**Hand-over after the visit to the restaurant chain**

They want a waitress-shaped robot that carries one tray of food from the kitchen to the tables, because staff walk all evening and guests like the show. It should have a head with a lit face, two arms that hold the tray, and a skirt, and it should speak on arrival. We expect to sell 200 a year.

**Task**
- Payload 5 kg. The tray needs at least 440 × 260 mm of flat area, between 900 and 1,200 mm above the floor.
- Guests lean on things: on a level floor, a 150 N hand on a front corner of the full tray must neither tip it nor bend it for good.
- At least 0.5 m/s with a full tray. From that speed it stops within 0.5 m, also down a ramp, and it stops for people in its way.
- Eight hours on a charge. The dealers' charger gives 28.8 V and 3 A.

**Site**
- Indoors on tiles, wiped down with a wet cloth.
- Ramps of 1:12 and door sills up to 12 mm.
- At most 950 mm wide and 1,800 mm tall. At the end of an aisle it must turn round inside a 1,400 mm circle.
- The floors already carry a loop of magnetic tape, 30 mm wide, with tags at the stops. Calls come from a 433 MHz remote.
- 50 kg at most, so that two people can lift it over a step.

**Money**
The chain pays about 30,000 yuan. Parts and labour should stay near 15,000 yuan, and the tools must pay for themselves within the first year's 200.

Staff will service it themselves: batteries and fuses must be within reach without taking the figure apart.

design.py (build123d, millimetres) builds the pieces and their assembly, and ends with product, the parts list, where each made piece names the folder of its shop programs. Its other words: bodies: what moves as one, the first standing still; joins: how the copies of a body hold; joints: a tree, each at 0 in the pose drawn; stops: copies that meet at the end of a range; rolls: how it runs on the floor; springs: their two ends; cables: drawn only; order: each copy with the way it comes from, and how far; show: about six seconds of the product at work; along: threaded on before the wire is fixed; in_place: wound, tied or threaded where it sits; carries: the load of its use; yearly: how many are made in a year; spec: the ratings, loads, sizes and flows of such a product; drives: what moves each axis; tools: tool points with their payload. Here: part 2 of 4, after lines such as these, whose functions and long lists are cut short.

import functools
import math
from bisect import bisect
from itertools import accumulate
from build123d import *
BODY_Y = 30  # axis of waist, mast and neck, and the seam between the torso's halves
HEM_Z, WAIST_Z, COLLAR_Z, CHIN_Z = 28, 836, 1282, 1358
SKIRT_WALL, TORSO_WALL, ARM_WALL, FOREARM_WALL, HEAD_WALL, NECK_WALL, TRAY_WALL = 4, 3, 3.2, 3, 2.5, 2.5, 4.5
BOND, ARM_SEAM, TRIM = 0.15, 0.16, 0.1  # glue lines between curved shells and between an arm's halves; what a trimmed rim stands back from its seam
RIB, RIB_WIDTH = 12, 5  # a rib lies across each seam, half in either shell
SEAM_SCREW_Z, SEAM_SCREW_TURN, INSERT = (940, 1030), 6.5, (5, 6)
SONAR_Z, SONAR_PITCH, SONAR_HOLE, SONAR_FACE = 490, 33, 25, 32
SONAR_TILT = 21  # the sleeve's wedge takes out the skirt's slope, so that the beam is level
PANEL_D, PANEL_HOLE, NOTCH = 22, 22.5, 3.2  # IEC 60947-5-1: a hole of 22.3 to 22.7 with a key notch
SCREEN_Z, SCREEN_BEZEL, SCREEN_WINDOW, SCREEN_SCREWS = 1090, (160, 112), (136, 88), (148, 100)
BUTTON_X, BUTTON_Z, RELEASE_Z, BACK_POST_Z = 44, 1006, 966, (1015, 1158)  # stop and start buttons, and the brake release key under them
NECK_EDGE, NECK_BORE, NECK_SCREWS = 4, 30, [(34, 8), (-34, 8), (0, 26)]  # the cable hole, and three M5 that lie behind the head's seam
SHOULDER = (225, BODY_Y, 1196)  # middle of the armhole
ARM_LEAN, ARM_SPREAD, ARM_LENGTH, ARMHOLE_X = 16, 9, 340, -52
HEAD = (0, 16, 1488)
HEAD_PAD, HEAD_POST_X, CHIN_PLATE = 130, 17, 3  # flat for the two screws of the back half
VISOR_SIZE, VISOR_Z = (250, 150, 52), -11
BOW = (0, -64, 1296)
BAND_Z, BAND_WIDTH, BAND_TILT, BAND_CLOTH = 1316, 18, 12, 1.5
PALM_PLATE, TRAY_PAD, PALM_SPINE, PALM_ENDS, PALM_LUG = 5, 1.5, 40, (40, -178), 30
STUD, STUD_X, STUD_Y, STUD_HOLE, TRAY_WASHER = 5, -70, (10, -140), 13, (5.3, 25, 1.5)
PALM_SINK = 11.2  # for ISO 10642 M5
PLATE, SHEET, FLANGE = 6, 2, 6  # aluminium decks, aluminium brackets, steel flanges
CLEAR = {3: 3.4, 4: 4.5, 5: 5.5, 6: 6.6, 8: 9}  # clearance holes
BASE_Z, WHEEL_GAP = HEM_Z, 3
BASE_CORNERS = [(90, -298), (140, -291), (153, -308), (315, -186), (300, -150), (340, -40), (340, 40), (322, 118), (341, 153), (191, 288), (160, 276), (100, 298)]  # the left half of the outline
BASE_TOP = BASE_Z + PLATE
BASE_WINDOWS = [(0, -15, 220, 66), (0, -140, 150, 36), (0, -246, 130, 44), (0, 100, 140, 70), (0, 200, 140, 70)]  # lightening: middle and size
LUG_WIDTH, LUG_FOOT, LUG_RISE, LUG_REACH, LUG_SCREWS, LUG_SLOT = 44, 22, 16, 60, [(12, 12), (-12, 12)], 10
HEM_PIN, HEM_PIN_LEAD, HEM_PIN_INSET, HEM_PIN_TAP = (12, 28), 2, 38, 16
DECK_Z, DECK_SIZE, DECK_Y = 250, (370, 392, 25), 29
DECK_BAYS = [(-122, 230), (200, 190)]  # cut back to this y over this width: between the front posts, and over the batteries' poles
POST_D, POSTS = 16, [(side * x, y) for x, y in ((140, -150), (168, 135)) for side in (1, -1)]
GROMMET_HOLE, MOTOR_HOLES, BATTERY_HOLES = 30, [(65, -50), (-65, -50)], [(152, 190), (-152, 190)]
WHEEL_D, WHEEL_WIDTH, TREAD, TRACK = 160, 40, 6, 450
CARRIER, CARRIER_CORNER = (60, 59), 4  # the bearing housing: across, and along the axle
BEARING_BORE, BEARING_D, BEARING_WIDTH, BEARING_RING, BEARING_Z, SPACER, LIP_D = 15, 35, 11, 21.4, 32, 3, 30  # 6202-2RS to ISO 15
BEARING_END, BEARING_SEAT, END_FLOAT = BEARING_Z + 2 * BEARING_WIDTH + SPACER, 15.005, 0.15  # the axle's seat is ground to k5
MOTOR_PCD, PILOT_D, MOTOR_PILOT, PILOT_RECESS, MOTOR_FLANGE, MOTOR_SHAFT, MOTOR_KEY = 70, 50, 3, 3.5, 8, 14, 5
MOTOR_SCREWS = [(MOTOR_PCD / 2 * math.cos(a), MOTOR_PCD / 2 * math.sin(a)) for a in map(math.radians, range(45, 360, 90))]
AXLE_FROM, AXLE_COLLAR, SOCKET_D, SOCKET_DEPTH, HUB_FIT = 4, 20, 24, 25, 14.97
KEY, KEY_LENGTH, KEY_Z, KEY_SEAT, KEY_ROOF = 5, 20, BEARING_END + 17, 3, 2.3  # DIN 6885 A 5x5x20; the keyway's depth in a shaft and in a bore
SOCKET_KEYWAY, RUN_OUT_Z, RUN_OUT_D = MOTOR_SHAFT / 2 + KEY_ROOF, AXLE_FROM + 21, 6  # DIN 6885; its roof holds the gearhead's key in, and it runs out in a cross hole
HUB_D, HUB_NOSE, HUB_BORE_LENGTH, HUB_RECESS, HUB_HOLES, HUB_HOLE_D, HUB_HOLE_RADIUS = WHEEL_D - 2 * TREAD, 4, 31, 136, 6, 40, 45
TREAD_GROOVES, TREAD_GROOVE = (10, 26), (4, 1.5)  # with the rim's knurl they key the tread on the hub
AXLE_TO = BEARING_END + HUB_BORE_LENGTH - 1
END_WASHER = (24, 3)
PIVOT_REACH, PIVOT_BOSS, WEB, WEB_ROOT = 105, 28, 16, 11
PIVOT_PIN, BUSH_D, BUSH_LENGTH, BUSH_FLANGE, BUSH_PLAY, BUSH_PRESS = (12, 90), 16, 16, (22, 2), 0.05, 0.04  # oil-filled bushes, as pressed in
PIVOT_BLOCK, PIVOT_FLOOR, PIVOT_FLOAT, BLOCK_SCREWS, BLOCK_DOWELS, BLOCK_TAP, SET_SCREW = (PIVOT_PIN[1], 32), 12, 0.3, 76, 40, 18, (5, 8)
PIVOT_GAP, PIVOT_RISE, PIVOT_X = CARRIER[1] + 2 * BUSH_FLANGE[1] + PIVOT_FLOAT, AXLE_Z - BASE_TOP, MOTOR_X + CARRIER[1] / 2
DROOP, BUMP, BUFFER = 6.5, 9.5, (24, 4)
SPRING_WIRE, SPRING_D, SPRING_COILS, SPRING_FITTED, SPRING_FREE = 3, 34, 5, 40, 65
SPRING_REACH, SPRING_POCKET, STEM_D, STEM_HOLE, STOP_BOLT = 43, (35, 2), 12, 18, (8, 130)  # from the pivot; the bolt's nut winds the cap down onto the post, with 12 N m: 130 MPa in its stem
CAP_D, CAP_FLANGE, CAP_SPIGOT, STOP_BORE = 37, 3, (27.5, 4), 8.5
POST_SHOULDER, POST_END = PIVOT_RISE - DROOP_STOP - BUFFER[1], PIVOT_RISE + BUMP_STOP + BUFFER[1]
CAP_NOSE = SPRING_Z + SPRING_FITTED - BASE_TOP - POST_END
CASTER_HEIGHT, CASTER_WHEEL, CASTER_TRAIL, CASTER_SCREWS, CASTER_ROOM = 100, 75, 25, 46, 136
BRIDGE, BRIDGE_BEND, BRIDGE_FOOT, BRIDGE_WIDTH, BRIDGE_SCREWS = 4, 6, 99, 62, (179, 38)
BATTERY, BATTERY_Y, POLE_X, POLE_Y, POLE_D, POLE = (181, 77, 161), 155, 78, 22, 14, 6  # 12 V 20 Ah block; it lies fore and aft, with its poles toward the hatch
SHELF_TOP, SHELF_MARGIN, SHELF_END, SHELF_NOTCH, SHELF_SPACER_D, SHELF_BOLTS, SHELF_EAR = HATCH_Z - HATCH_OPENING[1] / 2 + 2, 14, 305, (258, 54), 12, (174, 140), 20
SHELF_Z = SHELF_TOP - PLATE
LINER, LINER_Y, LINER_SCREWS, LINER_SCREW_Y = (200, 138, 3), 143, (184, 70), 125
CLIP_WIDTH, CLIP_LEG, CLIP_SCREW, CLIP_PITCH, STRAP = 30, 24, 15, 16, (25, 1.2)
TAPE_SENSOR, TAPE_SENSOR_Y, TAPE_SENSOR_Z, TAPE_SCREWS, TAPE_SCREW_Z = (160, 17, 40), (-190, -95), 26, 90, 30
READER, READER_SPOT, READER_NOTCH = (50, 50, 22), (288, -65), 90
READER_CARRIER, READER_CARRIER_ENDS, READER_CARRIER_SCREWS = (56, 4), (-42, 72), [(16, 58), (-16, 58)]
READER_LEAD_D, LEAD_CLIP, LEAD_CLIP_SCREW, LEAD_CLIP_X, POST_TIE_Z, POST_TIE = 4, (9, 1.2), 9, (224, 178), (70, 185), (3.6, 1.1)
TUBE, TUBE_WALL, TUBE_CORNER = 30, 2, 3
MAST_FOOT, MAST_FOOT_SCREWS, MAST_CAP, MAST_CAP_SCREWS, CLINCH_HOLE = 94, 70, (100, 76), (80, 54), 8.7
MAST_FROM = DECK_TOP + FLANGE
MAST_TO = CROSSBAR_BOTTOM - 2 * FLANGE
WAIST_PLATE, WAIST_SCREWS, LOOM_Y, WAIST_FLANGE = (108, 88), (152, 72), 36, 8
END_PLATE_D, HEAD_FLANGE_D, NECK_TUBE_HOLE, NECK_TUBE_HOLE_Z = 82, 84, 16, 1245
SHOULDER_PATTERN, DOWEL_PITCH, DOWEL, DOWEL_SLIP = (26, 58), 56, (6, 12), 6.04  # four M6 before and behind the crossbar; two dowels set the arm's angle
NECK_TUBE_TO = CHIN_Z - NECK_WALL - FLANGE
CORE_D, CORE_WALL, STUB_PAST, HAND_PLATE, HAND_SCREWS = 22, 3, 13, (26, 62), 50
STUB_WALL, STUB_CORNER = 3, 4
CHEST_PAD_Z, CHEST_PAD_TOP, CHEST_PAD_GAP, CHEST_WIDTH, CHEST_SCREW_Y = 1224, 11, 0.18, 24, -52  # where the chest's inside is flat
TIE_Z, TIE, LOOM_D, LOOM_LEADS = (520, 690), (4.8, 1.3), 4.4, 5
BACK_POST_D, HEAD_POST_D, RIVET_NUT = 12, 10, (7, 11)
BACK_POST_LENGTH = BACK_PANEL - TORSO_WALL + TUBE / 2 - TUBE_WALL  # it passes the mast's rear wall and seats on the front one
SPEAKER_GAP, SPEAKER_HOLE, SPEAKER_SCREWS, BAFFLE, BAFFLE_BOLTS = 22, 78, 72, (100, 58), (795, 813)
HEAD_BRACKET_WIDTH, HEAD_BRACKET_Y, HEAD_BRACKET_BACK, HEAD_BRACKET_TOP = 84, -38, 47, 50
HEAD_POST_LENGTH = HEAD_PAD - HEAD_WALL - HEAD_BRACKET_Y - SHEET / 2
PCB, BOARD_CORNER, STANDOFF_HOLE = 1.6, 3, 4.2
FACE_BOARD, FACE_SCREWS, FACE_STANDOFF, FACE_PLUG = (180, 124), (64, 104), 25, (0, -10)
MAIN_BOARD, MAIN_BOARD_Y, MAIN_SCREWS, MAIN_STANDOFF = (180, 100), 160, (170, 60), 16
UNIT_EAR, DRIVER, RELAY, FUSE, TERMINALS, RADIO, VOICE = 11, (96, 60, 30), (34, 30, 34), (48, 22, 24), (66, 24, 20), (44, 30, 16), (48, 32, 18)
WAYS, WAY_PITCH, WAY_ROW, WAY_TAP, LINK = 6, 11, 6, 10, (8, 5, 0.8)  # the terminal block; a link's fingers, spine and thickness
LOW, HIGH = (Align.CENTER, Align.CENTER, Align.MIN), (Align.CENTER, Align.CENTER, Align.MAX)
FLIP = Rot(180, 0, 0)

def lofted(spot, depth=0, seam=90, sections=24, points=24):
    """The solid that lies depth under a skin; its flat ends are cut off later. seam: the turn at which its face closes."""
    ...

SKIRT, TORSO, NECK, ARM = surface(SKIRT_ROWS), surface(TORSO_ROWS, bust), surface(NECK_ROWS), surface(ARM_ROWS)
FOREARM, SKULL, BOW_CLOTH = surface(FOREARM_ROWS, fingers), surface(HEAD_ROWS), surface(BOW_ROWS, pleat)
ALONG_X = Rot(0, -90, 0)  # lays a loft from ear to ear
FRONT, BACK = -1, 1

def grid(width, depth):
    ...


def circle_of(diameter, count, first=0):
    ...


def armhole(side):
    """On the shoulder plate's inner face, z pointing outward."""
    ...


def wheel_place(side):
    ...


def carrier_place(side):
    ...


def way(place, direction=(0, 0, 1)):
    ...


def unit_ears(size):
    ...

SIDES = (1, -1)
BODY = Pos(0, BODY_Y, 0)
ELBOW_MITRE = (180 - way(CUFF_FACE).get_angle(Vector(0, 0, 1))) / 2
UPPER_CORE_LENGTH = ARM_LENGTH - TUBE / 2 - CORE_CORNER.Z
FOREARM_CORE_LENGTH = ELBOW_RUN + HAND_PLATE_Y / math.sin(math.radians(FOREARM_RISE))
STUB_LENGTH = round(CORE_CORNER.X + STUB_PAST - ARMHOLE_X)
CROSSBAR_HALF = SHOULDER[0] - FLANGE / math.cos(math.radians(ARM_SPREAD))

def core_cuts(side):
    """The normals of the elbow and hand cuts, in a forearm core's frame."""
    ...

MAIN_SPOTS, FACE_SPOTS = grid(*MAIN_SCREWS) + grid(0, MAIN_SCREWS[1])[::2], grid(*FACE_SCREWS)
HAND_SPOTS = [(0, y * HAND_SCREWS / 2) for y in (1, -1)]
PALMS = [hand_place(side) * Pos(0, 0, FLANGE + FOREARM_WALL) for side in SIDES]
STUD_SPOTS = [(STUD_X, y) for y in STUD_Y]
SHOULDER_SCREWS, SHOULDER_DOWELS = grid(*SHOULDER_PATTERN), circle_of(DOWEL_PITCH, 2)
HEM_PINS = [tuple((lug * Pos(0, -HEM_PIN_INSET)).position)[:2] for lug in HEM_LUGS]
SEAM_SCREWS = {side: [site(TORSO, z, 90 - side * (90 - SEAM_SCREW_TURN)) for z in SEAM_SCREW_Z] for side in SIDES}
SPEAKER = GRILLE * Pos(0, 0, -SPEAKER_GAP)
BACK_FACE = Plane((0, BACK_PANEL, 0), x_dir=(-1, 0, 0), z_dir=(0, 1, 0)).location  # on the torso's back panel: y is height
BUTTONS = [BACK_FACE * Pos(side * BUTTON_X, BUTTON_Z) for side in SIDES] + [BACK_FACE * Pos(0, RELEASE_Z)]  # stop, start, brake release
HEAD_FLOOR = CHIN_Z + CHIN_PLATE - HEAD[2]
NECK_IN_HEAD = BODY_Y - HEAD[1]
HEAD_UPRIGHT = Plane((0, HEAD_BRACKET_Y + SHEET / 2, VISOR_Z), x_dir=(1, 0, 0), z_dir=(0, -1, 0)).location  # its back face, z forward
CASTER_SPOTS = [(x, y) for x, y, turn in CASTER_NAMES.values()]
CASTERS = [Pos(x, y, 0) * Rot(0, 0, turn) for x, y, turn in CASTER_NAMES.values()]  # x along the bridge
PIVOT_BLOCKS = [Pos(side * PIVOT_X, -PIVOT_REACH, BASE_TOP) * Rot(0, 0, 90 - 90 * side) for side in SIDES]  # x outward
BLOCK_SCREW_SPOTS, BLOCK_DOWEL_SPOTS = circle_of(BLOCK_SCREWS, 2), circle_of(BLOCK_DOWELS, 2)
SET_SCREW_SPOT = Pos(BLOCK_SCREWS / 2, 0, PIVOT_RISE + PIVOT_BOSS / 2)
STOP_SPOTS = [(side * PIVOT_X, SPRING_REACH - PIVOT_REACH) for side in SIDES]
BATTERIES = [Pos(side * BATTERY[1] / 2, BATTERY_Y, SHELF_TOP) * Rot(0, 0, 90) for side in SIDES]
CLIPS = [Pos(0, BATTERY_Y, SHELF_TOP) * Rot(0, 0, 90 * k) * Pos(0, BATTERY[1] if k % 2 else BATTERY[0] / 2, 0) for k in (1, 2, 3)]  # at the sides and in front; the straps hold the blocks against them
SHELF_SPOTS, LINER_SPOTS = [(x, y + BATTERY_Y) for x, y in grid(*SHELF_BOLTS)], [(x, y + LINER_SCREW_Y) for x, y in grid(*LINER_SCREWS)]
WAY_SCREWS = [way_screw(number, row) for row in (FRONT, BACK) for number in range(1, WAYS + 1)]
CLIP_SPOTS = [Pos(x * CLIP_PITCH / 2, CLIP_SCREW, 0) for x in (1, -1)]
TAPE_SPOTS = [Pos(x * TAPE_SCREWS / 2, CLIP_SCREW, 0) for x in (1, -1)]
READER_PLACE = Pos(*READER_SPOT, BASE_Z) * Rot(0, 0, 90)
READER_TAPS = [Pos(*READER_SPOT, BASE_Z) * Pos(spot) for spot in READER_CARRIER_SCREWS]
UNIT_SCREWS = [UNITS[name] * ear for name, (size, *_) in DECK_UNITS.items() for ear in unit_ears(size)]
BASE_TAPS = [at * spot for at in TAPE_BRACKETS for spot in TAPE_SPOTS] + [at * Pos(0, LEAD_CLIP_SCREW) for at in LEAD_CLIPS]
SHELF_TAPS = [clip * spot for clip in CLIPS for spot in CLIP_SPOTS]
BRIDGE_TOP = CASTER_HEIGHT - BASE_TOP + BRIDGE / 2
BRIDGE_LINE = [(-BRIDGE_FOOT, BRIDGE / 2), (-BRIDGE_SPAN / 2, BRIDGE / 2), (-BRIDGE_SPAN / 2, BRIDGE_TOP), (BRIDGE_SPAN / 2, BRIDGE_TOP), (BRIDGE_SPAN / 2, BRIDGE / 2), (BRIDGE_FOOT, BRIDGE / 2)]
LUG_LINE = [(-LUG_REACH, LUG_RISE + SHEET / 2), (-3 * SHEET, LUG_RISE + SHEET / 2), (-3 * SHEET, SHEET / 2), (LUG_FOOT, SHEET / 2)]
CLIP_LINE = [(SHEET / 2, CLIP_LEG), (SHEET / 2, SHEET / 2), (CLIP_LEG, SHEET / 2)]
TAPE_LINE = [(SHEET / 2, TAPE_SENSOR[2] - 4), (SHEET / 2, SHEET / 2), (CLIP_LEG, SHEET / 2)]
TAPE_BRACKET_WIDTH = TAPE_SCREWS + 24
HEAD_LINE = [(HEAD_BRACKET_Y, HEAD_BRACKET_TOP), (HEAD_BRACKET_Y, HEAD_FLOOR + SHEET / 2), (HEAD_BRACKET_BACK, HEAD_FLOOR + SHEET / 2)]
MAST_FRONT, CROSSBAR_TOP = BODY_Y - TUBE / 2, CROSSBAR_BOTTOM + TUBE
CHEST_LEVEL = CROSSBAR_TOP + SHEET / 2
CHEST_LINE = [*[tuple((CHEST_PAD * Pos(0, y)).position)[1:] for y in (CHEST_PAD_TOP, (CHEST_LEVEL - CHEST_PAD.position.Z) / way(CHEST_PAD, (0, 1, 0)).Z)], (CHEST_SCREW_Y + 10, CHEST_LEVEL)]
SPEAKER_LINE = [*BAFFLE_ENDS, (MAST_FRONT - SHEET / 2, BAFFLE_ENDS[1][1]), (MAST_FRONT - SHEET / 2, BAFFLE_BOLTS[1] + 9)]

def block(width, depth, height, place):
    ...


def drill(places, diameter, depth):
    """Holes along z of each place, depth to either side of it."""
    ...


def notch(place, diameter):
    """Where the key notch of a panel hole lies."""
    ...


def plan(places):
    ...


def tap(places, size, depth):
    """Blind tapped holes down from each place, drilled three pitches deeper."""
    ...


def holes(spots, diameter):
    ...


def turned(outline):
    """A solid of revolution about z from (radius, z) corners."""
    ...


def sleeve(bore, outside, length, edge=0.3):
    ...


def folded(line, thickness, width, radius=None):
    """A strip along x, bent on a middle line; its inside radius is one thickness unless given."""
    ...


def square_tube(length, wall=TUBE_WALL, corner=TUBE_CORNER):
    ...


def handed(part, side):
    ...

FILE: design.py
def palm_outline(hole):
    """Of the left hand: a spine along the fingers, and two lugs that reach inboard past the hand."""
    with BuildSketch() as outline:
        with Locations((0, sum(PALM_ENDS) / 2)):
            RectangleRounded(PALM_SPINE, PALM_ENDS[0] - PALM_ENDS[1], 10)
        for y in STUD_Y:
            SlotCenterPoint((STUD_X / 2, y), (STUD_X, y), PALM_LUG)
        holes(STUD_SPOTS, hole)
    return outline.sketch


def make_palm_plate(side):
    with BuildPart() as plate:
        extrude(palm_outline(STUD_HOLE), amount=PALM_PLATE)
        with Locations(*[(*spot, PALM_PLATE) for spot in HAND_SPOTS]):
            CounterSinkHole(CLEAR[5] / 2, PALM_SINK / 2, counter_sink_angle=90)
    return handed(plate.part, side)


def make_left_palm_plate():
    return make_palm_plate(1)


def make_right_palm_plate():
    return make_palm_plate(-1)


def make_tray_pad():
    """The two sides use it face up and face down; its holes take clinch studs."""
    with BuildPart() as pad:
        extrude(palm_outline(STUD), amount=TRAY_PAD)
    return pad.part


def make_bow_tie():
    """Cloth bow on a band round the neck, about the body axis."""
    slab = block(300, 300, BAND_WIDTH, Pos(0, 0, BAND_Z - BAND_WIDTH / 2) * Rot(BAND_TILT, 0, 0))
    with BuildPart() as tie:
        add(lofted(NECK, -BAND_CLOTH - BOND, 90, 20) & slab)
        add(Pos(BOW) * BODY.inverse() * ALONG_X * lofted(BOW_CLOTH, 0, 90, 31))
        with Locations((0, BOW[1] - BODY_Y + 14, BOW[2] + 5)):  # the loop that holds the bow on the band
            Box(14, 18, 12)
        add(lofted(NECK, -BOND, 90, 20), mode=Mode.SUBTRACT)
    return tie.part


# ---------------------------------------------------------------- chassis
def make_base_plate():
    with BuildPart() as base:
        with BuildSketch():
            Polygon(*BASE_CORNERS, *[(-x, y) for x, y in BASE_CORNERS[::-1]], align=None)
            holes(CASTER_SPOTS, CASTER_ROOM)
            with Locations(*[(side * TRACK / 2, 0) for side in SIDES]):
                RectangleRounded(WHEEL_WIDTH + 2 * WHEEL_GAP, WHEEL_D, 6, mode=Mode.SUBTRACT)
            with Locations(*[(side * (READER_SPOT[0] + READER_NOTCH / 2), READER_SPOT[1]) for side in SIDES]):
                RectangleRounded(2 * READER_NOTCH, READER_NOTCH, 10, mode=Mode.SUBTRACT)
            with Locations(*[(0, y - TAPE_SENSOR[1] / 2) for y in TAPE_SENSOR_Y]):
                RectangleRounded(TAPE_SENSOR[0] + 6, TAPE_SENSOR[1] + 3, 3, mode=Mode.SUBTRACT)
            for x, y, width, depth in BASE_WINDOWS:
                with Locations((x, y)):
                    SlotOverall(width, depth, mode=Mode.SUBTRACT)
            holes(POSTS + STOP_SPOTS, CLEAR[8])
            holes(HEM_PINS + SHELF_SPOTS + plan(at * Pos(spot) for at in CASTERS for spot in grid(*BRIDGE_SCREWS)), CLEAR[6])
            holes(plan(at * Pos(spot) for at in PIVOT_BLOCKS for spot in BLOCK_SCREW_SPOTS), CLEAR[6])
            holes(plan(at * Pos(spot) for at in PIVOT_BLOCKS for spot in BLOCK_DOWEL_SPOTS), DOWEL_SLIP)
            holes(plan(BASE_TAPS + READER_TAPS), 4)
        extrude(amount=PLATE)
    return base.part


def make_battery_shelf():
    """Two fingers carry a block until its end lies over the hatch's sill; the rear hem lug passes between them."""
    length, width, _ = BATTERY
    front, (notch_y, notch_width) = BATTERY_Y - length / 2 - SHELF_MARGIN, SHELF_NOTCH
    with BuildPart() as shelf:
        with BuildSketch():
            with Locations((0, (front + SHELF_END) / 2)):
                RectangleRounded(2 * width, SHELF_END - front, 6)
            with Locations(*[(0, BATTERY_Y + y * SHELF_BOLTS[1] / 2) for y in (1, -1)]):
                SlotCenterToCenter(SHELF_BOLTS[0], SHELF_EAR)
            with Locations(*[Pos(0, 0, -SHELF_TOP) * clip for clip in CLIPS]):
                RectangleRounded(CLIP_WIDTH + 4, 2 * CLIP_LEG + 2, 4)
            with Locations((0, SHELF_END)):
                RectangleRounded(notch_width, 2 * (SHELF_END - notch_y), 4, mode=Mode.SUBTRACT)
            with Locations(*plan(BATTERIES)):
                RectangleRounded(width - 24, length - 36, 10, mode=Mode.SUBTRACT)
                with GridLocations(0, length + PLATE, 1, 2):
                    RectangleRounded(STRAP[0] + 5, PLATE, 2, mode=Mode.SUBTRACT)
            holes(SHELF_SPOTS, CLEAR[6])
            holes(plan(SHELF_TAPS), 4)
        extrude(amount=PLATE)
    return shelf.part


SHELF_SPACER_OUTLINE = sleeve(CLEAR[6], SHELF_SPACER_D, SHELF_Z - BASE_TOP)


def make_shelf_spacer():
    return turned(SHELF_SPACER_OUTLINE)


def make_deck_liner():
    """Insulates the deck's underside over the batteries, and stands out past its edge and the main board; its screws lie outside the batteries' way."""
    with BuildPart() as liner:
        with BuildSketch():
            with Locations((0, LINER_Y)):
                RectangleRounded(*LINER[:2], 6)
            holes(LINER_SPOTS, CLEAR[4])
        extrude(amount=LINER[2])
    return liner.part


def make_hem_lug():
    with BuildPart() as lug:
        add(folded(LUG_LINE, SHEET, LUG_WIDTH))
        drill(LUG_SCREWS, CLEAR[6], 2 * SHEET)
        with BuildSketch(Plane.XY.offset(LUG_RISE)):
            with Locations((0, -HEM_PIN_INSET)):
                SlotCenterToCenter(LUG_SLOT, HEM_PIN[0] + 0.4, rotation=90)
        extrude(amount=SHEET, mode=Mode.SUBTRACT)
    return lug.part


HEM_PIN_OUTLINE = [(0, 0), (HEM_PIN[0] / 2, 0), (HEM_PIN[0] / 2, HEM_PIN[1] - HEM_PIN_LEAD), (HEM_PIN[0] / 2 - HEM_PIN_LEAD, HEM_PIN[1]), (0, HEM_PIN[1])]


def make_hem_pin():
    with BuildPart() as pin:
        add(turned(HEM_PIN_OUTLINE))
        tap([FLIP], 6, HEM_PIN_TAP)
    return pin.part


def make_reader_carrier():
    (width, thickness), (front, back) = READER_CARRIER, READER_CARRIER_ENDS
    with BuildPart() as carrier:
        with BuildSketch():
            with Locations((0, (front + back) / 2)):
                RectangleRounded(width, back - front, 6)
            holes(READER_CARRIER_SCREWS + [(0, ear.position.X) for ear in unit_ears(READER)], CLEAR[4])
        extrude(amount=thickness)
    return carrier.part


def make_deck():
    with BuildPart() as deck:
        with BuildSketch():
            with Locations((0, DECK_Y)):
                RectangleRounded(*DECK_SIZE)
            for y, width in DECK_BAYS:
                with Locations((0, y + math.copysign(width / 2, y))):
                    RectangleRounded(width, width, 10, mode=Mode.SUBTRACT)
            holes(POSTS, CLEAR[8])
            holes(MOTOR_HOLES + BATTERY_HOLES, GROMMET_HOLE)
            holes([(x, y + BODY_Y) for x, y in grid(MAST_FOOT_SCREWS, MAST_FOOT_SCREWS)], CLINCH_HOLE)
            holes([(x, y + MAIN_BOARD_Y) for x, y in MAIN_SPOTS], STANDOFF_HOLE)
            holes(plan(UNIT_SCREWS) + LINER_SPOTS, 4)
        extrude(amount=PLATE)
    return deck.part


def pillar(diameter, length, size, depth):
    """A round post, tapped at both ends."""
    with BuildPart() as post:
        add(turned(sleeve(0, diameter, length, 0.5)))
        tap([Pos(0, 0, length), FLIP], size, depth)
    return post.part


DECK_POST, BACK_POST, HEAD_POST = (POST_D, DECK_Z - BASE_TOP, 8, 18), (BACK_POST_D, BACK_POST_LENGTH, 5, 14), (HEAD_POST_D, HEAD_POST_LENGTH, 4, 11)


def make_deck_post():
    return pillar(*DECK_POST)


def make_back_post():
    return pillar(*BACK_POST)


def make_head_post():
    return pillar(*HEAD_POST)


def make_caster_bridge():
    with BuildPart() as bridge:
        add(folded(BRIDGE_LINE, BRIDGE, BRIDGE_WIDTH, BRIDGE_BEND))
        drill([(y, x, 0) for x, y in grid(*BRIDGE_SCREWS)] + [(x, y, BRIDGE_TOP) for x, y in grid(CASTER_SCREWS, CASTER_SCREWS)], CLEAR[6], 6)
    return bridge.part


def make_battery_clip():
    with BuildPart() as clip:
        add(folded(CLIP_LINE, SHEET, CLIP_WIDTH))
        with BuildSketch():  # the slots set the clip against the battery
            with Locations(*CLIP_SPOTS):
                SlotCenterToCenter(3, CLEAR[4], rotation=90)
        extrude(amount=SHEET, mode=Mode.SUBTRACT)
    return clip.part


def make_sensor_bracket():
    """Non-magnetic; the slots set the tape sensor's height."""
    with BuildPart() as bracket:
        add(folded(TAPE_LINE, SHEET, TAPE_BRACKET_WIDTH))
        drill(TAPE_SPOTS, CLEAR[4], 4)
        with BuildSketch(Plane.XZ):
            with Locations(*[(side * TAPE_SCREWS / 2, TAPE_SENSOR_Z + TAPE_SCREW_Z - BASE_TOP) for side in SIDES]):
                SlotCenterToCenter(10, CLEAR[4], rotation=90)
        extrude(amount=-2 * SHEET, mode=Mode.SUBTRACT)
    return bracket.part


# ---------------------------------------------------------------- wheel units
def carrier_outline():
    """Bearing housing, web and pivot boss, seen along the axle."""
    with BuildSketch() as outline:
        RectangleRounded(CARRIER[0], CARRIER[0], CARRIER_CORNER)
        Rectangle(PIVOT_REACH, WEB, align=(Align.MIN, Align.CENTER))
        with Locations((PIVOT_REACH, 0)):
            Circle(PIVOT_BOSS / 2)
        fillet([v for v in outline.vertices() if abs(abs(v.Y) - WEB / 2) < 0.01], WEB_ROOT)
    return outline.sketch


SPRING_SEATS = [Pos(PIVOT_REACH - SPRING_REACH, side * WEB / 2, CARRIER[1] / 2) * Rot(-90 * side, 0, 0) for side in SIDES]


def make_wheel_carrier():
    thickness = CARRIER[1]
    with BuildPart() as carrier:
        extrude(carrier_outline(), amount=thickness)
        Cylinder(BEARING_D / 2, BEARING_END, align=LOW, mode=Mode.SUBTRACT)
        Cylinder(PILOT_D / 2, PILOT_RECESS, align=LOW, mode=Mode.SUBTRACT)
        drill([Pos(0, 0, thickness)], LIP_D, thickness)
        drill([Pos(PIVOT_REACH, 0, thickness)], BUSH_D, thickness)
        for diameter, at in ((PILOT_D, Pos()), (BEARING_D, Pos(0, 0, PILOT_RECESS)), (BUSH_D, Pos(PIVOT_REACH, 0, 0)), (BUSH_D, Pos(PIVOT_REACH, 0, thickness) * FLIP)):
            with Locations(at):
                Cone(diameter / 2 + 0.5, diameter / 2, 0.5, align=LOW, mode=Mode.SUBTRACT)
        tap([Pos(spot) * FLIP for spot in MOTOR_SCREWS], 5, 14)
        drill(SPRING_SEATS, *SPRING_POCKET)
        drill(SPRING_SEATS[:1], STEM_HOLE, WEB)
    return carrier.part


def make_pivot_block():
    """A fork on the base plate, with x along the pin; two dowels set the wheel's toe."""
    (width, depth), height = PIVOT_BLOCK, SET_SCREW_SPOT.position.Z
    with BuildPart() as fork:
        Box(width, depth, height, align=LOW)
        with Locations((0, 0, PIVOT_FLOOR)):
            Box(PIVOT_GAP, depth, height, align=LOW, mode=Mode.SUBTRACT)
        with Locations(Pos(width / 2, 0, PIVOT_RISE) * Rot(0, 90, 0)):
            CounterSinkHole(PIVOT_PIN[0] / 2, PIVOT_PIN[0] / 2 + 0.5, counter_sink_angle=90)
        tap([Pos(spot) * FLIP for spot in BLOCK_SCREW_SPOTS], 6, BLOCK_TAP)
        drill(BLOCK_DOWEL_SPOTS, DOWEL[0], PIVOT_FLOOR)
        drill([SET_SCREW_SPOT], SET_SCREW[0], PIVOT_BOSS / 2)
    return fork.part


AXLE_OUTLINE = [(0, AXLE_FROM), (SOCKET_D / 2 - 0.5, AXLE_FROM), (SOCKET_D / 2, AXLE_FROM + 0.5), (SOCKET_D / 2, BEARING_Z - 2), (AXLE_COLLAR / 2, BEARING_Z - 1),
                (AXLE_COLLAR / 2, BEARING_Z), (BEARING_SEAT / 2, BEARING_Z), (BEARING_SEAT / 2, BEARING_END - 1), (HUB_FIT / 2, BEARING_END),
                (HUB_FIT / 2, AXLE_TO - 0.8), (HUB_FIT / 2 - 0.8, AXLE_TO), (0, AXLE_TO)]
AXLE_TAP = 16


def make_axle():
    with BuildPart() as axle:
        add(turned(AXLE_OUTLINE))
        with Locations((0, 0, AXLE_FROM)):
            Cylinder(MOTOR_SHAFT / 2, SOCKET_DEPTH, align=LOW, mode=Mode.SUBTRACT)
            Cone(MOTOR_SHAFT / 2 + 0.5, MOTOR_SHAFT / 2, 0.5, align=LOW, mode=Mode.SUBTRACT)
            Box(SOCKET_KEYWAY, MOTOR_KEY, RUN_OUT_Z - AXLE_FROM, align=(Align.MIN, Align.CENTER, Align.MIN), mode=Mode.SUBTRACT)
        drill([Pos(SOCKET_D / 2, 0, RUN_OUT_Z) * Rot(0, 90, 0)], RUN_OUT_D, SOCKET_D / 2)
        tap([Pos(0, 0, AXLE_TO)], 6, AXLE_TAP)
        with BuildSketch(Plane.YZ.offset(HUB_FIT / 2 - KEY_SEAT)):
            with Locations((0, KEY_Z)):
                SlotOverall(KEY_LENGTH, KEY, rotation=90)
        extrude(amount=KEY, mode=Mode.SUBTRACT)
    return axle.part


HUB_LENGTH = HUB_NOSE + WHEEL_WIDTH
HUB_KEYWAY = BEARING_BORE / 2 + KEY_ROOF  # DIN 6885
HUB_OUTLINE = [(BEARING_BORE / 2 + 0.5, 0), (AXLE_COLLAR / 2 + 0.5, 0), (AXLE_COLLAR / 2 + 0.5, HUB_NOSE), (HUB_D / 2 - 1, HUB_NOSE), (HUB_D / 2, HUB_NOSE + 1),
               (HUB_D / 2, HUB_LENGTH - 1), (HUB_D / 2 - 1, HUB_LENGTH), (HUB_RECESS / 2, HUB_LENGTH), (HUB_RECESS / 2, HUB_BORE_LENGTH),
               (BEARING_BORE / 2, HUB_BORE_LENGTH), (BEARING_BORE / 2, 0.5)]
HUB_HOLE_SPOTS = circle_of(2 * HUB_HOLE_RADIUS, HUB_HOLES, 30)


def tread_ribs():
    width, depth = TREAD_GROOVE
    return [turned([(HUB_D / 2 - depth, z), (HUB_D / 2 + 1, z), (HUB_D / 2 + 1, z + width), (HUB_D / 2 - depth, z + width)]) for z in TREAD_GROOVES]


def make_wheel_hub():
    with BuildPart() as hub:
        add(turned(HUB_OUTLINE))
        with Locations((0, 0, HUB_NOSE)):
            add(tread_ribs(), mode=Mode.SUBTRACT)
        drill(HUB_HOLE_SPOTS, HUB_HOLE_D, HUB_LENGTH)
        Box(HUB_KEYWAY, KEY, HUB_LENGTH, align=(Align.MIN, Align.CENTER, Align.MIN), mode=Mode.SUBTRACT)
    return hub.part


def make_tyre():
    with BuildPart() as tyre:
        Cylinder(WHEEL_D / 2, WHEEL_WIDTH, align=LOW)
        fillet(tyre.edges().filter_by(GeomType.CIRCLE), TREAD / 2)
        drill([Pos()], HUB_D, WHEEL_WIDTH)
        add(tread_ribs())
    return tyre.part


SPACER_BORE = BEARING_BORE + 0.1
RETAINER_OUTLINE = sleeve(LIP_D, BEARING_D - 0.05, BEARING_Z - MOTOR_PILOT - END_FLOAT, 0.5)
POST_OUTLINE = [(STOP_BORE / 2, 0), (BUFFER[0] / 2 - 0.5, 0), (BUFFER[0] / 2, 0.5), (BUFFER[0] / 2, POST_SHOULDER), (STEM_D / 2, POST_SHOULDER),
                (STEM_D / 2, POST_END - 0.5), (STEM_D / 2 - 0.5, POST_END), (STOP_BORE / 2, POST_END)]
CAP_OUTLINE = [(STOP_BORE / 2, -CAP_NOSE), (BUFFER[0] / 2, -CAP_NOSE), (BUFFER[0] / 2, -CAP_SPIGOT[1] - 2), (CAP_SPIGOT[0] / 2, -CAP_SPIGOT[1]), (CAP_SPIGOT[0] / 2, 0), (CAP_D / 2, 0),
               (CAP_D / 2, CAP_FLANGE - 0.5), (CAP_D / 2 - 0.5, CAP_FLANGE), (STOP_BORE / 2, CAP_FLANGE)]


def make_bearing_spacer():
    return washer(SPACER_BORE, AXLE_COLLAR, SPACER)


def make_bearing_retainer():
    """Lies between the gearhead's pilot and the inner bearing's outer ring, and keeps the axle from sliding inward."""
    return turned(RETAINER_OUTLINE)


def make_stop_post():
    """Its shoulder is the stop for the wheel's drop; its stem passes through the carrier and bears the spring cap."""
    return turned(POST_OUTLINE)


def make_spring_cap():
    """Seats the spring; its nose is the stop for the wheel's rise."""
    return turned(CAP_OUTLINE)


def washer(bore, outside, thickness):
    with BuildPart() as disc:
        with BuildSketch():
            Circle(outside / 2)
            holes([(0, 0)], bore)
        extrude(amount=thickness)
    return disc.part


def make_spring():
    return washer(SPRING_D - 2 * SPRING_WIRE, SPRING_D, SPRING_FITTED)


def make_buffer():
    return washer(STEM_D + 0.4, *BUFFER)


def make_end_washer():
    return washer(CLEAR[6], *END_WASHER)


# ---------------------------------------------------------------- mast, shoulders and arm cores
MAST_HOLES = [(wall, z, d) for wall, heights, d in ((FRONT, BAFFLE_BOLTS, RIVET_NUT[0]), (FRONT, BACK_POST_Z, CLEAR[5]), (BACK, BACK_POST_Z, BACK_POST_D + 0.2)) for z in heights]


def make_mast():
    with BuildPart() as mast:
        add(square_tube(MAST_TO - MAST_FROM))
        for wall, z, diameter in MAST_HOLES:
            drill([Pos(0, wall * TUBE / 2, z - MAST_FROM) * Rot(90, 0, 0)], diameter, 2 * TUBE_WALL)
    return mast.part


def flange(size, screws, hole):
    with BuildPart() as plate:
        with BuildSketch():
            RectangleRounded(*size, 8)
            holes(grid(*screws), hole)
        extrude(amount=FLANGE)
    return plate.part


def make_mast_foot():
    return flange((MAST_FOOT, MAST_FOOT), (MAST_FOOT_SCREWS, MAST_FOOT_SCREWS), CLEAR[6])


def make_mast_cap():
    return flange(MAST_CAP, MAST_CAP_SCREWS, 6)


def make_crossbar_flange():
    return flange(MAST_CAP, MAST_CAP_SCREWS, CLEAR[6])


def make_waist_plate():
    with BuildPart() as plate:
        with BuildSketch():
            Ellipse(*WAIST_PLATE)
            RectangleRounded(TUBE + 0.4, TUBE + 0.4, TUBE_CORNER, mode=Mode.SUBTRACT)
            holes([(0, LOOM_Y)], GROMMET_HOLE)
            holes([(0, -LOOM_Y - 14)], 44)
            holes(grid(*WAIST_SCREWS), 6)
        extrude(amount=FLANGE)
    return plate.part


def make_crossbar():
    """Along x, its ends mitred to the armholes."""
    with BuildPart() as bar:
        add(Rot(0, 90, 0) * Pos(0, 0, -SHOULDER[0] - TUBE) * square_tube(2 * (SHOULDER[0] + TUBE)))
        for side in SIDES:
            split(bisect_by=Plane((side * CROSSBAR_HALF, 0, 0), z_dir=way(armhole(side))), keep=Keep.BOTTOM)
    return bar.part


def make_chest_tab():
    """Welded on the crossbar's front; its screw is reached from above, past the head flange."""
    with BuildPart() as tab:
        with BuildSketch():
            with Locations((0, -TUBE / 2)):
                Rectangle(CHEST_WIDTH, -CHEST_SCREW_Y - TUBE / 2, align=(Align.CENTER, Align.MAX))
            with Locations((0, CHEST_SCREW_Y)):
                Circle(CHEST_WIDTH / 2)
            holes([(0, CHEST_SCREW_Y)], 5)
        extrude(amount=FLANGE)
    return tab.part


def make_chest_bracket():
    """Bonded into the chest; the slot sets the seam to the torso's back."""
    with BuildPart() as bracket:
        add(folded(CHEST_LINE, SHEET, CHEST_WIDTH))
        with BuildSketch(Plane.XY.offset(CHEST_LEVEL)):
            with Locations((0, CHEST_SCREW_Y)):
                SlotCenterToCenter(4, CLEAR[5], rotation=90)
        extrude(amount=SHEET, both=True, mode=Mode.SUBTRACT)
    return bracket.part


def make_neck_tube():
    with BuildPart() as tube:
        add(square_tube(NECK_TUBE_TO - CROSSBAR_TOP))
        drill([Pos(0, TUBE / 2, NECK_TUBE_HOLE_Z - CROSSBAR_TOP) * Rot(90, 0, 0)], NECK_TUBE_HOLE, 2 * TUBE_WALL)
    return tube.part


def make_head_flange():
    with BuildPart() as plate:
        with BuildSketch():
            Circle(HEAD_FLANGE_D / 2)
            holes([(0, 0)], NECK_TUBE_HOLE)
            holes(NECK_SCREWS, 5)
        extrude(amount=FLANGE)
    return plate.part


def make_end_plate():
    with BuildPart() as plate:
        with BuildSketch():
            Circle(END_PLATE_D / 2)
            holes(SHOULDER_SCREWS, CLEAR[6])
            holes(SHOULDER_DOWELS, DOWEL[0])
            holes([(0, 0)], 10)  # vents the crossbar
        extrude(amount=FLANGE)
    return plate.part

SHOULDER_PLATE_RADII = [57, 59, 59, 58, 57, 57, 59, 61, 65, 68, 72, 74, 74, 71, 67, 63, 59, 57, 56, 57, 58, 58, 57, 56]  # every 15 degrees from the top, by the back


def make_shoulder_plate():
    """Closes the armhole and the arm; x points up the arm, and the two sides use it face up and face down."""
    count = len(SHOULDER_PLATE_RADII)
    with BuildPart() as plate:
        with BuildSketch():
            with BuildLine():
                Spline(*[circle_of(2 * r, count)[-k] for k, r in enumerate(SHOULDER_PLATE_RADII)], periodic=True)
            make_face()
            holes([Rot(0, 0, ARM_LEAN) * Pos(spot) for spot in SHOULDER_SCREWS], 6)
            holes([Rot(0, 0, ARM_LEAN) * Pos(spot) for spot in SHOULDER_DOWELS], DOWEL_SLIP)
        extrude(amount=FLANGE, dir=(0, 0, 1))
    return plate.part


def make_shoulder_stub():
    return square_tube(STUB_LENGTH, STUB_WALL, STUB_CORNER)


def round_tube(length):
    return Pos(0, 0, -CORE_D) * washer(CORE_D - 2 * CORE_WALL, CORE_D, length + 2 * CORE_D)


def make_upper_core():
    with BuildPart() as core:
        add(round_tube(UPPER_CORE_LENGTH))
        split(bisect_by=Plane.XY.offset(UPPER_CORE_LENGTH), keep=Keep.BOTTOM)
        split(bisect_by=Plane.XY.rotated((0, -ELBOW_MITRE, 0)))
    return core.part


def make_forearm_core(side):
    elbow, hand = core_cuts(side)
    with BuildPart() as core:
        add(round_tube(FOREARM_CORE_LENGTH))
        split(bisect_by=Plane((0, 0, 0), z_dir=elbow))
        split(bisect_by=Plane((0, 0, FOREARM_CORE_LENGTH), z_dir=hand), keep=Keep.BOTTOM)
    return core.part


def make_left_forearm_core():
    return make_forearm_core(1)


def make_right_forearm_core():
    return make_forearm_core(-1)


def make_hand_plate():
    with BuildPart() as plate:
        with BuildSketch():
            RectangleRounded(*HAND_PLATE, 8)
            holes(HAND_SPOTS, 5)
        extrude(amount=FLANGE)
    return plate.part


def make_speaker_bracket():
    with BuildPart() as bracket:
        add(folded(SPEAKER_LINE, SHEET, BAFFLE[0]))
        drill([SPEAKER], SPEAKER_HOLE, 4)
        drill([SPEAKER * Pos(spot) for spot in grid(SPEAKER_SCREWS, SPEAKER_SCREWS)], CLEAR[4], 4)
        drill([Pos(0, MAST_FRONT, z) * Rot(90, 0, 0) for z in BAFFLE_BOLTS], CLEAR[5], 4)
    return bracket.part


def make_head_bracket():
    with BuildPart() as bracket:
        add(folded(HEAD_LINE, SHEET, HEAD_BRACKET_WIDTH))
        drill([(x, y + NECK_IN_HEAD, HEAD_FLOOR) for x, y in NECK_SCREWS], CLEAR[5], 4)
        drill([(0, NECK_IN_HEAD, HEAD_FLOOR)], NECK_BORE, 4)
        drill([HEAD_UPRIGHT * Pos(spot) for spot in FACE_SPOTS], STANDOFF_HOLE, 4)
        drill([HEAD_UPRIGHT * Pos(side * HEAD_POST_X, -VISOR_Z) for side in SIDES], CLEAR[4], 4)
        drill([HEAD_UPRIGHT * Pos(FACE_PLUG)], NECK_BORE, 4)
    return bracket.part


def bare_board(size, screws):
    with BuildPart() as board:
        with BuildSketch():
            RectangleRounded(*size, BOARD_CORNER)
            holes(screws, 3.2)
        extrude(amount=PCB)
    return board.part


def make_main_board():
    return bare_board(MAIN_BOARD, MAIN_SPOTS)


def make_face_board():
    return bare_board(FACE_BOARD, FACE_SPOTS)


# ---------------------------------------------------------------- bought parts
TEE_NUT_D, TEE_NUT_FLANGE = 7.5, 2.5
HEADS = {"cap": {4: (7, 4), 5: (8.5, 5), 6: (10, 6), 8: (13, 8)}, "button": {3: (5.7, 1.65), 4: (7.6, 2.2), 5: (9.5, 2.75), 6: (10.5, 3.3), 8: (14, 4.4)}}
NUTS = {4: (7, 5), 5: (8, 6.2), 6: (10, 7), 8: (13, 9.5)}
HEX_HEAD = (13, 5.3)  # of an M8


def make_screw(kind, size, length):
    """Origin under the head, shank toward -z; a countersunk screw's origin is its top."""
    r = size / 2
    if kind == "sunk":
        head, top = [(r, -0.62 * size), (1.12 * size, 0), (0, 0)], 0
    else:
        across, top = HEADS[kind][size]
        crown = [(across / 2, top - 0.4), (across / 2 - 0.4, top)] if kind == "cap" else [(across / 2, 0.15 * top), (0.42 * across, 0.55 * top), (0.24 * across, top)]
        head = [(r, 0), (across / 2, 0), *crown, (0, top)]
    with BuildPart() as screw:
        add(turned([(0, -length), (r - 0.5, -length), (r, 0.5 - length), *head]))
        with BuildSketch(Plane.XY.offset(top)):
            RegularPolygon((0.4 if kind == "cap" else 0.3) * size, 6, major_radius=False)
        extrude(amount=-0.3 * size, mode=Mode.SUBTRACT)
    return screw.part


def make_lock_nut(size):
    flats, height = NUTS[size]
    with BuildPart() as nut:
        with BuildSketch():
            RegularPolygon(flats / 2, 6, major_radius=False)
        extrude(amount=0.72 * height)
        Cylinder(0.45 * flats, height, align=LOW)
        drill([Pos()], size, height)
    return nut.part


def make_hex_bolt(size, length):
    with BuildPart() as bolt:
        with BuildSketch():
            RegularPolygon(HEX_HEAD[0] / 2, 6, major_radius=False)
        extrude(amount=HEX_HEAD[1])
        add(turned([(0, -length), (size / 2 - 0.6, -length), (size / 2, 0.6 - length), (size / 2, 0), (0, 0)]))
    return bolt.part


def make_set_screw(size, length):
    """Its top lies on z = 0."""
    with BuildPart() as screw:
        add(turned([(0, -length), (size / 2 - 0.75, -length), (size / 2, 0.75 - length), (size / 2, 0), (0, 0)]))
        with BuildSketch():
            RegularPolygon(size / 4, 6, major_radius=False)
        extrude(amount=-0.6 * size, mode=Mode.SUBTRACT)
    return screw.part


def make_pivot_bush():
    """Its flange lies on z = 0, and its body runs toward -z."""
    bore, r, (flange_d, flange_height) = (PIVOT_PIN[0] + BUSH_PLAY) / 2, (BUSH_D + BUSH_PRESS) / 2, BUSH_FLANGE
    end = flange_height - BUSH_LENGTH
    return turned([(bore, end), (r - 0.4, end), (r, end + 0.4), (r, 0), (flange_d / 2, 0), (flange_d / 2, flange_height), (bore + 0.4, flange_height), (bore, flange_height - 0.4)])


def make_pin(diameter, length):
    return turned(sleeve(0, diameter, length, 0.5))


def make_stud(size, length):
    """Its flush head lies on z = 0."""
    return turned([(0, 0), (size / 2, 0), (size / 2, length - 0.6), (size / 2 - 0.6, length), (0, length)])


def make_insert():
    """Its mouth lies on z = 0."""
    return turned([(2, -INSERT[1]), (INSERT[0] / 2, -INSERT[1]), (INSERT[0] / 2, 0), (2, 0)])


def make_tee_nut():
    """Flange on z = 0, barrel toward -z."""
    return turned([(3, 0.5 - SKIRT_WALL), (TEE_NUT_D / 2, 0.5 - SKIRT_WALL), (TEE_NUT_D / 2, 0), (8, 0), (8, TEE_NUT_FLANGE), (3, TEE_NUT_FLANGE)])


def make_grommet(hole=GROMMET_HOLE, wall=PLATE):
    r = hole / 2
    return turned([(r - 2.5, -wall - 2), (r - 0.5, -wall - 2), (r + 0.8, -wall - 0.5), (r + 0.8, -wall), (r, -wall), (r, 0), (r + 2.5, 0), (r + 2.5, 1.5), (r - 1.5, 1.5), (r - 2.5, 0.5)])


def make_clinch_nut():
    return turned([(3, -0.9), (CLINCH_HOLE / 2, -0.9), (CLINCH_HOLE / 2, 0), (5.5, 0), (5.5, 4), (3, 4)])


def make_cable_tie():
    """Round the mast and the leads that lie on its rear face."""
    width, thickness = TIE
    with BuildPart() as tie:
        for grow, mode in ((thickness, Mode.ADD), (0, Mode.SUBTRACT)):
            with BuildSketch():
                RectangleRounded(TUBE + 2 * grow, TUBE + 2 * grow, TUBE_CORNER + grow)
                with Locations((0, TUBE / 2)):
                    RectangleRounded(LOOM_LEADS * LOOM_D + 2 * grow, 2 * (LOOM_D + grow), 2 + grow)
            extrude(amount=width, mode=mode)
        with Locations((TUBE / 2 + thickness, 0, 0)):
            Box(4, 7, width, align=(Align.MIN, Align.CENTER, Align.MIN))
    return tie.part


def make_post_tie():
    """Round a deck post and the reader's lead behind it."""
    width, thickness = POST_TIE
    with BuildPart() as tie:
        for grow, mode in ((thickness, Mode.ADD), (0, Mode.SUBTRACT)):
            with BuildSketch():
                Circle(POST_D / 2 + grow)
                with Locations((0, POST_D / 2)):
                    SlotOverall(2 * (READER_LEAD_D + grow), READER_LEAD_D + 2 * grow, rotation=90)
            extrude(amount=width, mode=mode)
        with Locations((0, -POST_D / 2 - thickness / 2, 0)):
            Box(6, 4, width, align=(Align.CENTER, Align.MAX, Align.MIN))
    return tie.part


def make_lead_clip():
    """A P-clip round a lead along x; its tab lies on z = 0."""
    (width, wall), r = LEAD_CLIP, READER_LEAD_D / 2
    with BuildPart() as clip:
        with BuildSketch(Plane.YZ):
            Rectangle(LEAD_CLIP_SCREW + width / 2, SHEET, align=(Align.MIN, Align.MIN))
            with Locations((0, r + wall)):
                Circle(r + wall)
                Circle(r, mode=Mode.SUBTRACT)
        extrude(amount=width / 2, both=True)
        drill([(0, LEAD_CLIP_SCREW)], CLEAR[4], 2 * SHEET)
    return clip.part


def make_key():
    with BuildPart() as key:
        with BuildSketch(Plane.YZ):
            SlotOverall(KEY_LENGTH, KEY, rotation=90)
        extrude(amount=KEY)
    return key.part


MOTOR_LEADS = {"brake": -112, "motor": -96, "encoder": -132}  # where each lead leaves the top of the case
MOTOR_RADIUS = 28.5


def make_gearmotor():
    """From the flange inward: planetary gearhead, brushless motor, spring brake, encoder."""
    r = MOTOR_RADIUS
    with BuildPart() as case:
        add(turned([(0, -142), (r - 6, -142), (r - 4, -140), (r - 4, -124), (r - 1, -124), (r - 1, -104), (r, -104), (r, -58), (r - 1.5, -57), (r - 1.5, -52),
                    (26, -52), (26, 0), (PILOT_D / 2 - 0.02, 0), (PILOT_D / 2 - 0.02, MOTOR_PILOT), (MOTOR_SHAFT / 2 + 0.05, MOTOR_PILOT), (MOTOR_SHAFT / 2 + 0.05, -20), (0, -20)]))
        with BuildSketch():
            RectangleRounded(CARRIER[0], CARRIER[0], CARRIER_CORNER)
            holes(MOTOR_SCREWS, CLEAR[5])
            holes([(0, 0)], 30)
        extrude(amount=-MOTOR_FLANGE)
        with Locations(*[Pos(0, r - 6, z) * Rot(-90, 0, 0) for z in MOTOR_LEADS.values()]):
            Cylinder(5, 10, align=LOW)
    return case.part


def make_gearmotor_shaft():
    end = AXLE_FROM + SOCKET_DEPTH - 1
    with BuildPart() as shaft:
        add(turned([(0, -19.9), (MOTOR_SHAFT / 2 - 0.01, -19.9), (MOTOR_SHAFT / 2 - 0.01, end - 0.5), (MOTOR_SHAFT / 2 - 0.5, end), (0, end)]))
        with Locations((MOTOR_SHAFT / 2 - 0.5, 0, AXLE_FROM + 2)):
            Box(MOTOR_KEY, MOTOR_KEY - 0.02, KEY_LENGTH, align=LOW)
    return shaft.part


def make_caster_plate():
    with BuildPart() as plate:
        with BuildSketch(Plane.XY.offset(CASTER_HEIGHT)):
            RectangleRounded(CASTER_SCREWS + 16, CASTER_SCREWS + 16, 6)
            holes(grid(CASTER_SCREWS, CASTER_SCREWS), CLEAR[6])
        extrude(amount=-3)
        add(turned([(0, 80), (5, 80), (5, 90.1), (22, 90.1), (22, CASTER_HEIGHT - 3), (0, CASTER_HEIGHT - 3)]))
    return plate.part


def make_caster_fork():
    with BuildPart() as fork:
        with BuildSketch(Plane.YZ):
            Polygon((-20, 84), (-20, 72), (CASTER_TRAIL - 9, 29), (CASTER_TRAIL + 9, 29), (CASTER_TRAIL + 12, 44), (24, 84), align=None)
        extrude(amount=17, both=True)
        with Locations((0, 0, 80)):
            Box(28, 120, 60, align=HIGH, mode=Mode.SUBTRACT)
            Cylinder(22, 10, align=LOW)
        with Locations((0, CASTER_TRAIL, CASTER_WHEEL / 2)):
            Cylinder(4, 40, rotation=(0, 90, 0))
        drill([(0, 0, 85)], 10.1, 6)
    return fork.part


def make_caster_wheel():
    r = CASTER_WHEEL / 2
    half = [(4.05, 13.9), (10, 13.9), (12, 6), (r - 10, 6), (r - 8, 12.5), (r - 2, 12.5), (r, 9)]
    return turned(half + [(x, -z) for x, z in half[::-1]])


def make_battery():
    with BuildPart() as battery:
        with BuildSketch():
            RectangleRounded(*BATTERY[:2], 4)
        extrude(amount=BATTERY[2])
        with Locations(*[(POLE_X, side * POLE_Y, BATTERY[2]) for side in SIDES]):
            Cylinder(POLE_D / 2, POLE, align=LOW)
    return battery.part


def make_battery_strap():
    width, thickness = STRAP
    with BuildPart() as strap:
        with BuildSketch(Plane.XZ):
            with Locations((0, (BATTERY[2] - PLATE) / 2)):
                RectangleRounded(BATTERY[0] + 2 * thickness, BATTERY[2] + PLATE + 2 * thickness, thickness)
                Rectangle(BATTERY[0], BATTERY[2] + PLATE, mode=Mode.SUBTRACT)
        extrude(amount=width / 2, both=True)
        with Locations((BATTERY[0] / 2 + thickness, 0, BATTERY[2] / 2)):  # cam buckle, facing the hatch
            Box(6, width + 6, 30, align=(Align.MIN, Align.CENTER, Align.MIN))
    return strap.part


def make_unit(size, fins=0):
    """A cased unit with two mounting ears; its terminals are on top."""
    length, width, height = size
    with BuildPart() as unit:
        with BuildSketch():
            RectangleRounded(length + 2 * UNIT_EAR, width, 3)
            holes([tuple(ear.position)[:2] for ear in unit_ears(size)], CLEAR[4])
        extrude(amount=SHEET)
        with BuildSketch():
            RectangleRounded(length, width, 2)
        extrude(amount=height)
        if fins:
            with Locations((0, 0, height)), GridLocations(1, 5, 1, fins):
                Box(length, 3, 10, align=HIGH, mode=Mode.SUBTRACT)
    return unit.part


def make_terminal_block():
    with BuildPart() as strip:
        add(make_unit(TERMINALS))
        with Locations((0, 0, TERMINALS[2])), GridLocations(WAY_PITCH, 1, WAYS - 1, 1):
            Box(1.5, TERMINALS[1], 4, align=LOW)
        drill([(*spot, TERMINALS[2]) for spot in plan(WAY_SCREWS)], 4, WAY_TAP)
    return strip.part


def make_terminal_link():
    """Joins three ways: its fingers lie under their screws, and its spine passes outside the barriers."""
    (finger, spine, thickness), reach = LINK, TERMINALS[1] / 2 - WAY_ROW + 0.5
    with BuildPart() as link:
        with BuildSketch():
            with Locations((0, -reach - spine / 2)):
                Rectangle(2 * WAY_PITCH + finger, spine)
            with GridLocations(WAY_PITCH, 1, 3, 1):
                with Locations((0, -reach)):
                    Rectangle(finger, reach + finger / 2, align=(Align.CENTER, Align.MIN))
                Circle(CLEAR[4] / 2, mode=Mode.SUBTRACT)
        extrude(amount=thickness)
    return link.part


def make_tape_sensor():
    """Its back face lies on y = 0 and its sensing face on z = 0."""
    with BuildPart() as sensor:
        Box(*TAPE_SENSOR, align=(Align.CENTER, Align.MAX, Align.MIN))
        chamfer(sensor.edges().filter_by(Axis.Z), 1.5)
        drill([Pos(side * TAPE_SCREWS / 2, 0, TAPE_SCREW_Z) * Rot(90, 0, 0) for side in SIDES], 4, 10)
    return sensor.part


SONAR_LENGTH, BUTTON_DEPTH, SCREEN_DEPTH, SPEAKER_DEPTH = 24, 42, 26, 40


def add_key(hole):
    """The lug that stands in a panel hole's notch."""
    with Locations(notch(Pos(0, -0.15, 0), hole)):
        Cylinder(NOTCH / 2 - 0.15, 2.5, align=HIGH)


def make_sonar():
    """Sealed ultrasonic head, set at an angle in a keyed push-fit rubber sleeve whose lip catches behind the wall."""
    r, face, lip = SONAR_HOLE / 2, SONAR_FACE / 2, -SKIRT_WALL - 0.5
    with BuildPart() as sonar:
        add(turned([(0, -SONAR_LENGTH), (r - 1, -SONAR_LENGTH), (r, 2 - SONAR_LENGTH), (r, lip - 3), (r + 0.8, lip), (r, lip), (r, 0), (face, 0), (face - 1, 1.5), (r - 1, 2), (0, 2)]))
        add_key(SONAR_HOLE)
        with Locations(Pos(0, 0, -2) * Rot(SONAR_TILT, 0, 0)):  # down to the transducer's face
            Cylinder(8, 12, align=LOW, mode=Mode.SUBTRACT)
    return sonar.part


def panel_part(head):
    """A 22 mm panel part: its head above z = 0, key, thread and contacts below."""
    r = PANEL_D / 2
    with BuildPart() as part:
        add(turned([(0, -BUTTON_DEPTH), (r - 2, -BUTTON_DEPTH), (r - 2, -14), (r, -14), (r, 0), (r + 3, 0), (r + 3, 2), *head]))
        add_key(PANEL_HOLE)
    return part.part


def make_stop_button():
    return panel_part([(10, 4), (10, 14), (20, 14), (20, 19), (16, 23), (8, 25), (0, 25)])


def make_start_button():
    return panel_part([(12, 3), (9, 3), (9, 2.5), (0, 2.5)])


def make_rotary_switch():
    with BuildPart() as switch:
        add(panel_part([(11, 4), (11, 8), (0, 8)]))
        with Locations((0, 0, 8)):
            Box(6, 22, 12, align=LOW)
    return switch.part


def make_key_switch():
    with BuildPart() as switch:
        add(panel_part([(12, 4), (12, 9), (11, 10), (0, 10)]))
        with Locations((0, 0, 10)):
            Box(2, 9, 8, align=HIGH, mode=Mode.SUBTRACT)
    return switch.part


def make_charging_socket():
    return panel_part([(10, 3), (10, 10), (8, 10), (8, 2), (0, 2)])


def make_panel_nut():
    with BuildPart() as nut:
        with BuildSketch():
            RegularPolygon(13, 6, major_radius=False)
            holes([(0, 0)], PANEL_D)
        extrude(amount=4)
    return nut.part


def make_touch_screen():
    with BuildPart() as screen:
        with BuildSketch():
            RectangleRounded(*SCREEN_BEZEL, 6)
        extrude(amount=12)
        with BuildSketch(Plane.XY.offset(12)):
            Rectangle(SCREEN_WINDOW[0] - 12, SCREEN_WINDOW[1] - 6)
        extrude(amount=-1.5, mode=Mode.SUBTRACT)
        with BuildSketch():
            RectangleRounded(SCREEN_WINDOW[0] - 1, SCREEN_WINDOW[1] - 1, 6)
        extrude(amount=-SCREEN_DEPTH)
        drill(grid(*SCREEN_SCREWS), 3, 8)
    return screen.part


def make_speaker():
    r = SPEAKER_HOLE / 2 - 1
    with BuildPart() as speaker:
        with BuildSketch():
            RectangleRounded(SPEAKER_SCREWS + 14, SPEAKER_SCREWS + 14, 9)
            holes(grid(SPEAKER_SCREWS, SPEAKER_SCREWS), CLEAR[4])
            holes([(0, 0)], 2 * r - 4)
        extrude(amount=SHEET)
        add(turned([(0, -SPEAKER_DEPTH), (25, -SPEAKER_DEPTH), (25, -24), (20, -22), (r, -2), (r, 0), (r - 3, 0), (12, -15), (0, -11)]))
    return speaker.part


if __name__ == "__main__":
    left, right = 1, -1
    wheels = [wheel_place(side) for side in SIDES]
    hubs = [at * Pos(0, 0, BEARING_END) for at in wheels]
    bearings = [at * Pos(0, 0, z) for at in wheels for z in (BEARING_Z, BEARING_END - BEARING_WIDTH)]
    carriers = [carrier_place(side) for side in SIDES]
    up = lambda z: Pos(0, 0, z)
    on_top = lambda spots, z, at=Pos(): [at * Pos(*spot, z) for spot in spots]
    from_below = lambda spots, z, at=Pos(): [place * FLIP for place in on_top(spots, z, at)]
    caster_bolts = [at * Pos(spot) for at in CASTERS for spot in grid(CASTER_SCREWS, CASTER_SCREWS)]
    bridge_bolts = [at * Pos(spot) for at in CASTERS for spot in grid(*BRIDGE_SCREWS)]
    foot_bolts = on_top(grid(MAST_FOOT_SCREWS, MAST_FOOT_SCREWS), 0, BODY)
    tape_sensors = [Pos(0, y, TAPE_SENSOR_Z) for y in TAPE_SENSOR_Y]
    mast_front = lambda z: Pos(0, MAST_FRONT, z) * Rot(90, 0, 0)
    back_panel = BODY * BACK_FACE
    buttons, forks = [BODY * at for at in BUTTONS], on_top(CASTER_SPOTS, 0)
    seam_screws = [BODY * at for side in SIDES for at in SEAM_SCREWS[side]]
    studs = [at * Pos(side * x, y) for side, at in zip(SIDES, PALMS) for x, y in STUD_SPOTS]
    reader_bolts = [READER_PLACE * ear for ear in unit_ears(READER)]
    in_seam = Pos(0, RIB / 2, 0) * Rot(90, 0, 0)
    head, main_board = Pos(HEAD), Pos(0, MAIN_BOARD_Y, 0)
    upright = head * HEAD_UPRIGHT
    head_posts = [upright * Pos(side * HEAD_POST_X, -VISOR_Z) for side in SIDES]
    waist_plate_z = WAIST_Z - SKIRT_WALL - FLANGE
    speaker_bolts = on_top(grid(SPEAKER_SCREWS, SPEAKER_SCREWS), 0, SPEAKER)

    def copies(piece, *groups):
        return [place * piece for group in groups for place in group]

    assembly = Compound(children=[
        up(BASE_Z) * make_base_plate(),  # Base plate-1
        *copies(make_hem_pin(), on_top(HEM_PINS, BASE_TOP)),  # Hem pin
        *copies(make_caster_bridge(), [at * up(BASE_TOP) * Rot(0, 0, 90) for at in CASTERS]),  # Caster bridge
        *copies(make_caster_plate(), CASTERS),  # Caster plate
        *copies(make_caster_fork(), forks),  # Caster fork
        *copies(make_caster_wheel(), [at * Pos(0, CASTER_TRAIL, CASTER_WHEEL / 2) * Rot(0, 90, 0) for at in forks]),  # Caster wheel
        *copies(make_wheel_carrier(), carriers),  # Wheel carrier
        *copies(make_pivot_bush(), [at * Pos(PIVOT_REACH, 0) * end for at in carriers for end in (FLIP, up(CARRIER[1]))]),  # Pivot bush
        *copies(make_pivot_block(), PIVOT_BLOCKS),  # Pivot block
        *copies(make_pin(*PIVOT_PIN), [at * Pos(-PIVOT_PIN[1] / 2, 0, PIVOT_RISE) * Rot(0, 90, 0) for at in PIVOT_BLOCKS]),  # Pivot pin
        *copies(make_set_screw(*SET_SCREW), [at * SET_SCREW_SPOT for at in PIVOT_BLOCKS]),  # Set screw
        *copies(make_pin(*DOWEL), *[on_top(BLOCK_DOWEL_SPOTS, -PLATE, at) for at in PIVOT_BLOCKS]),  # Block dowel
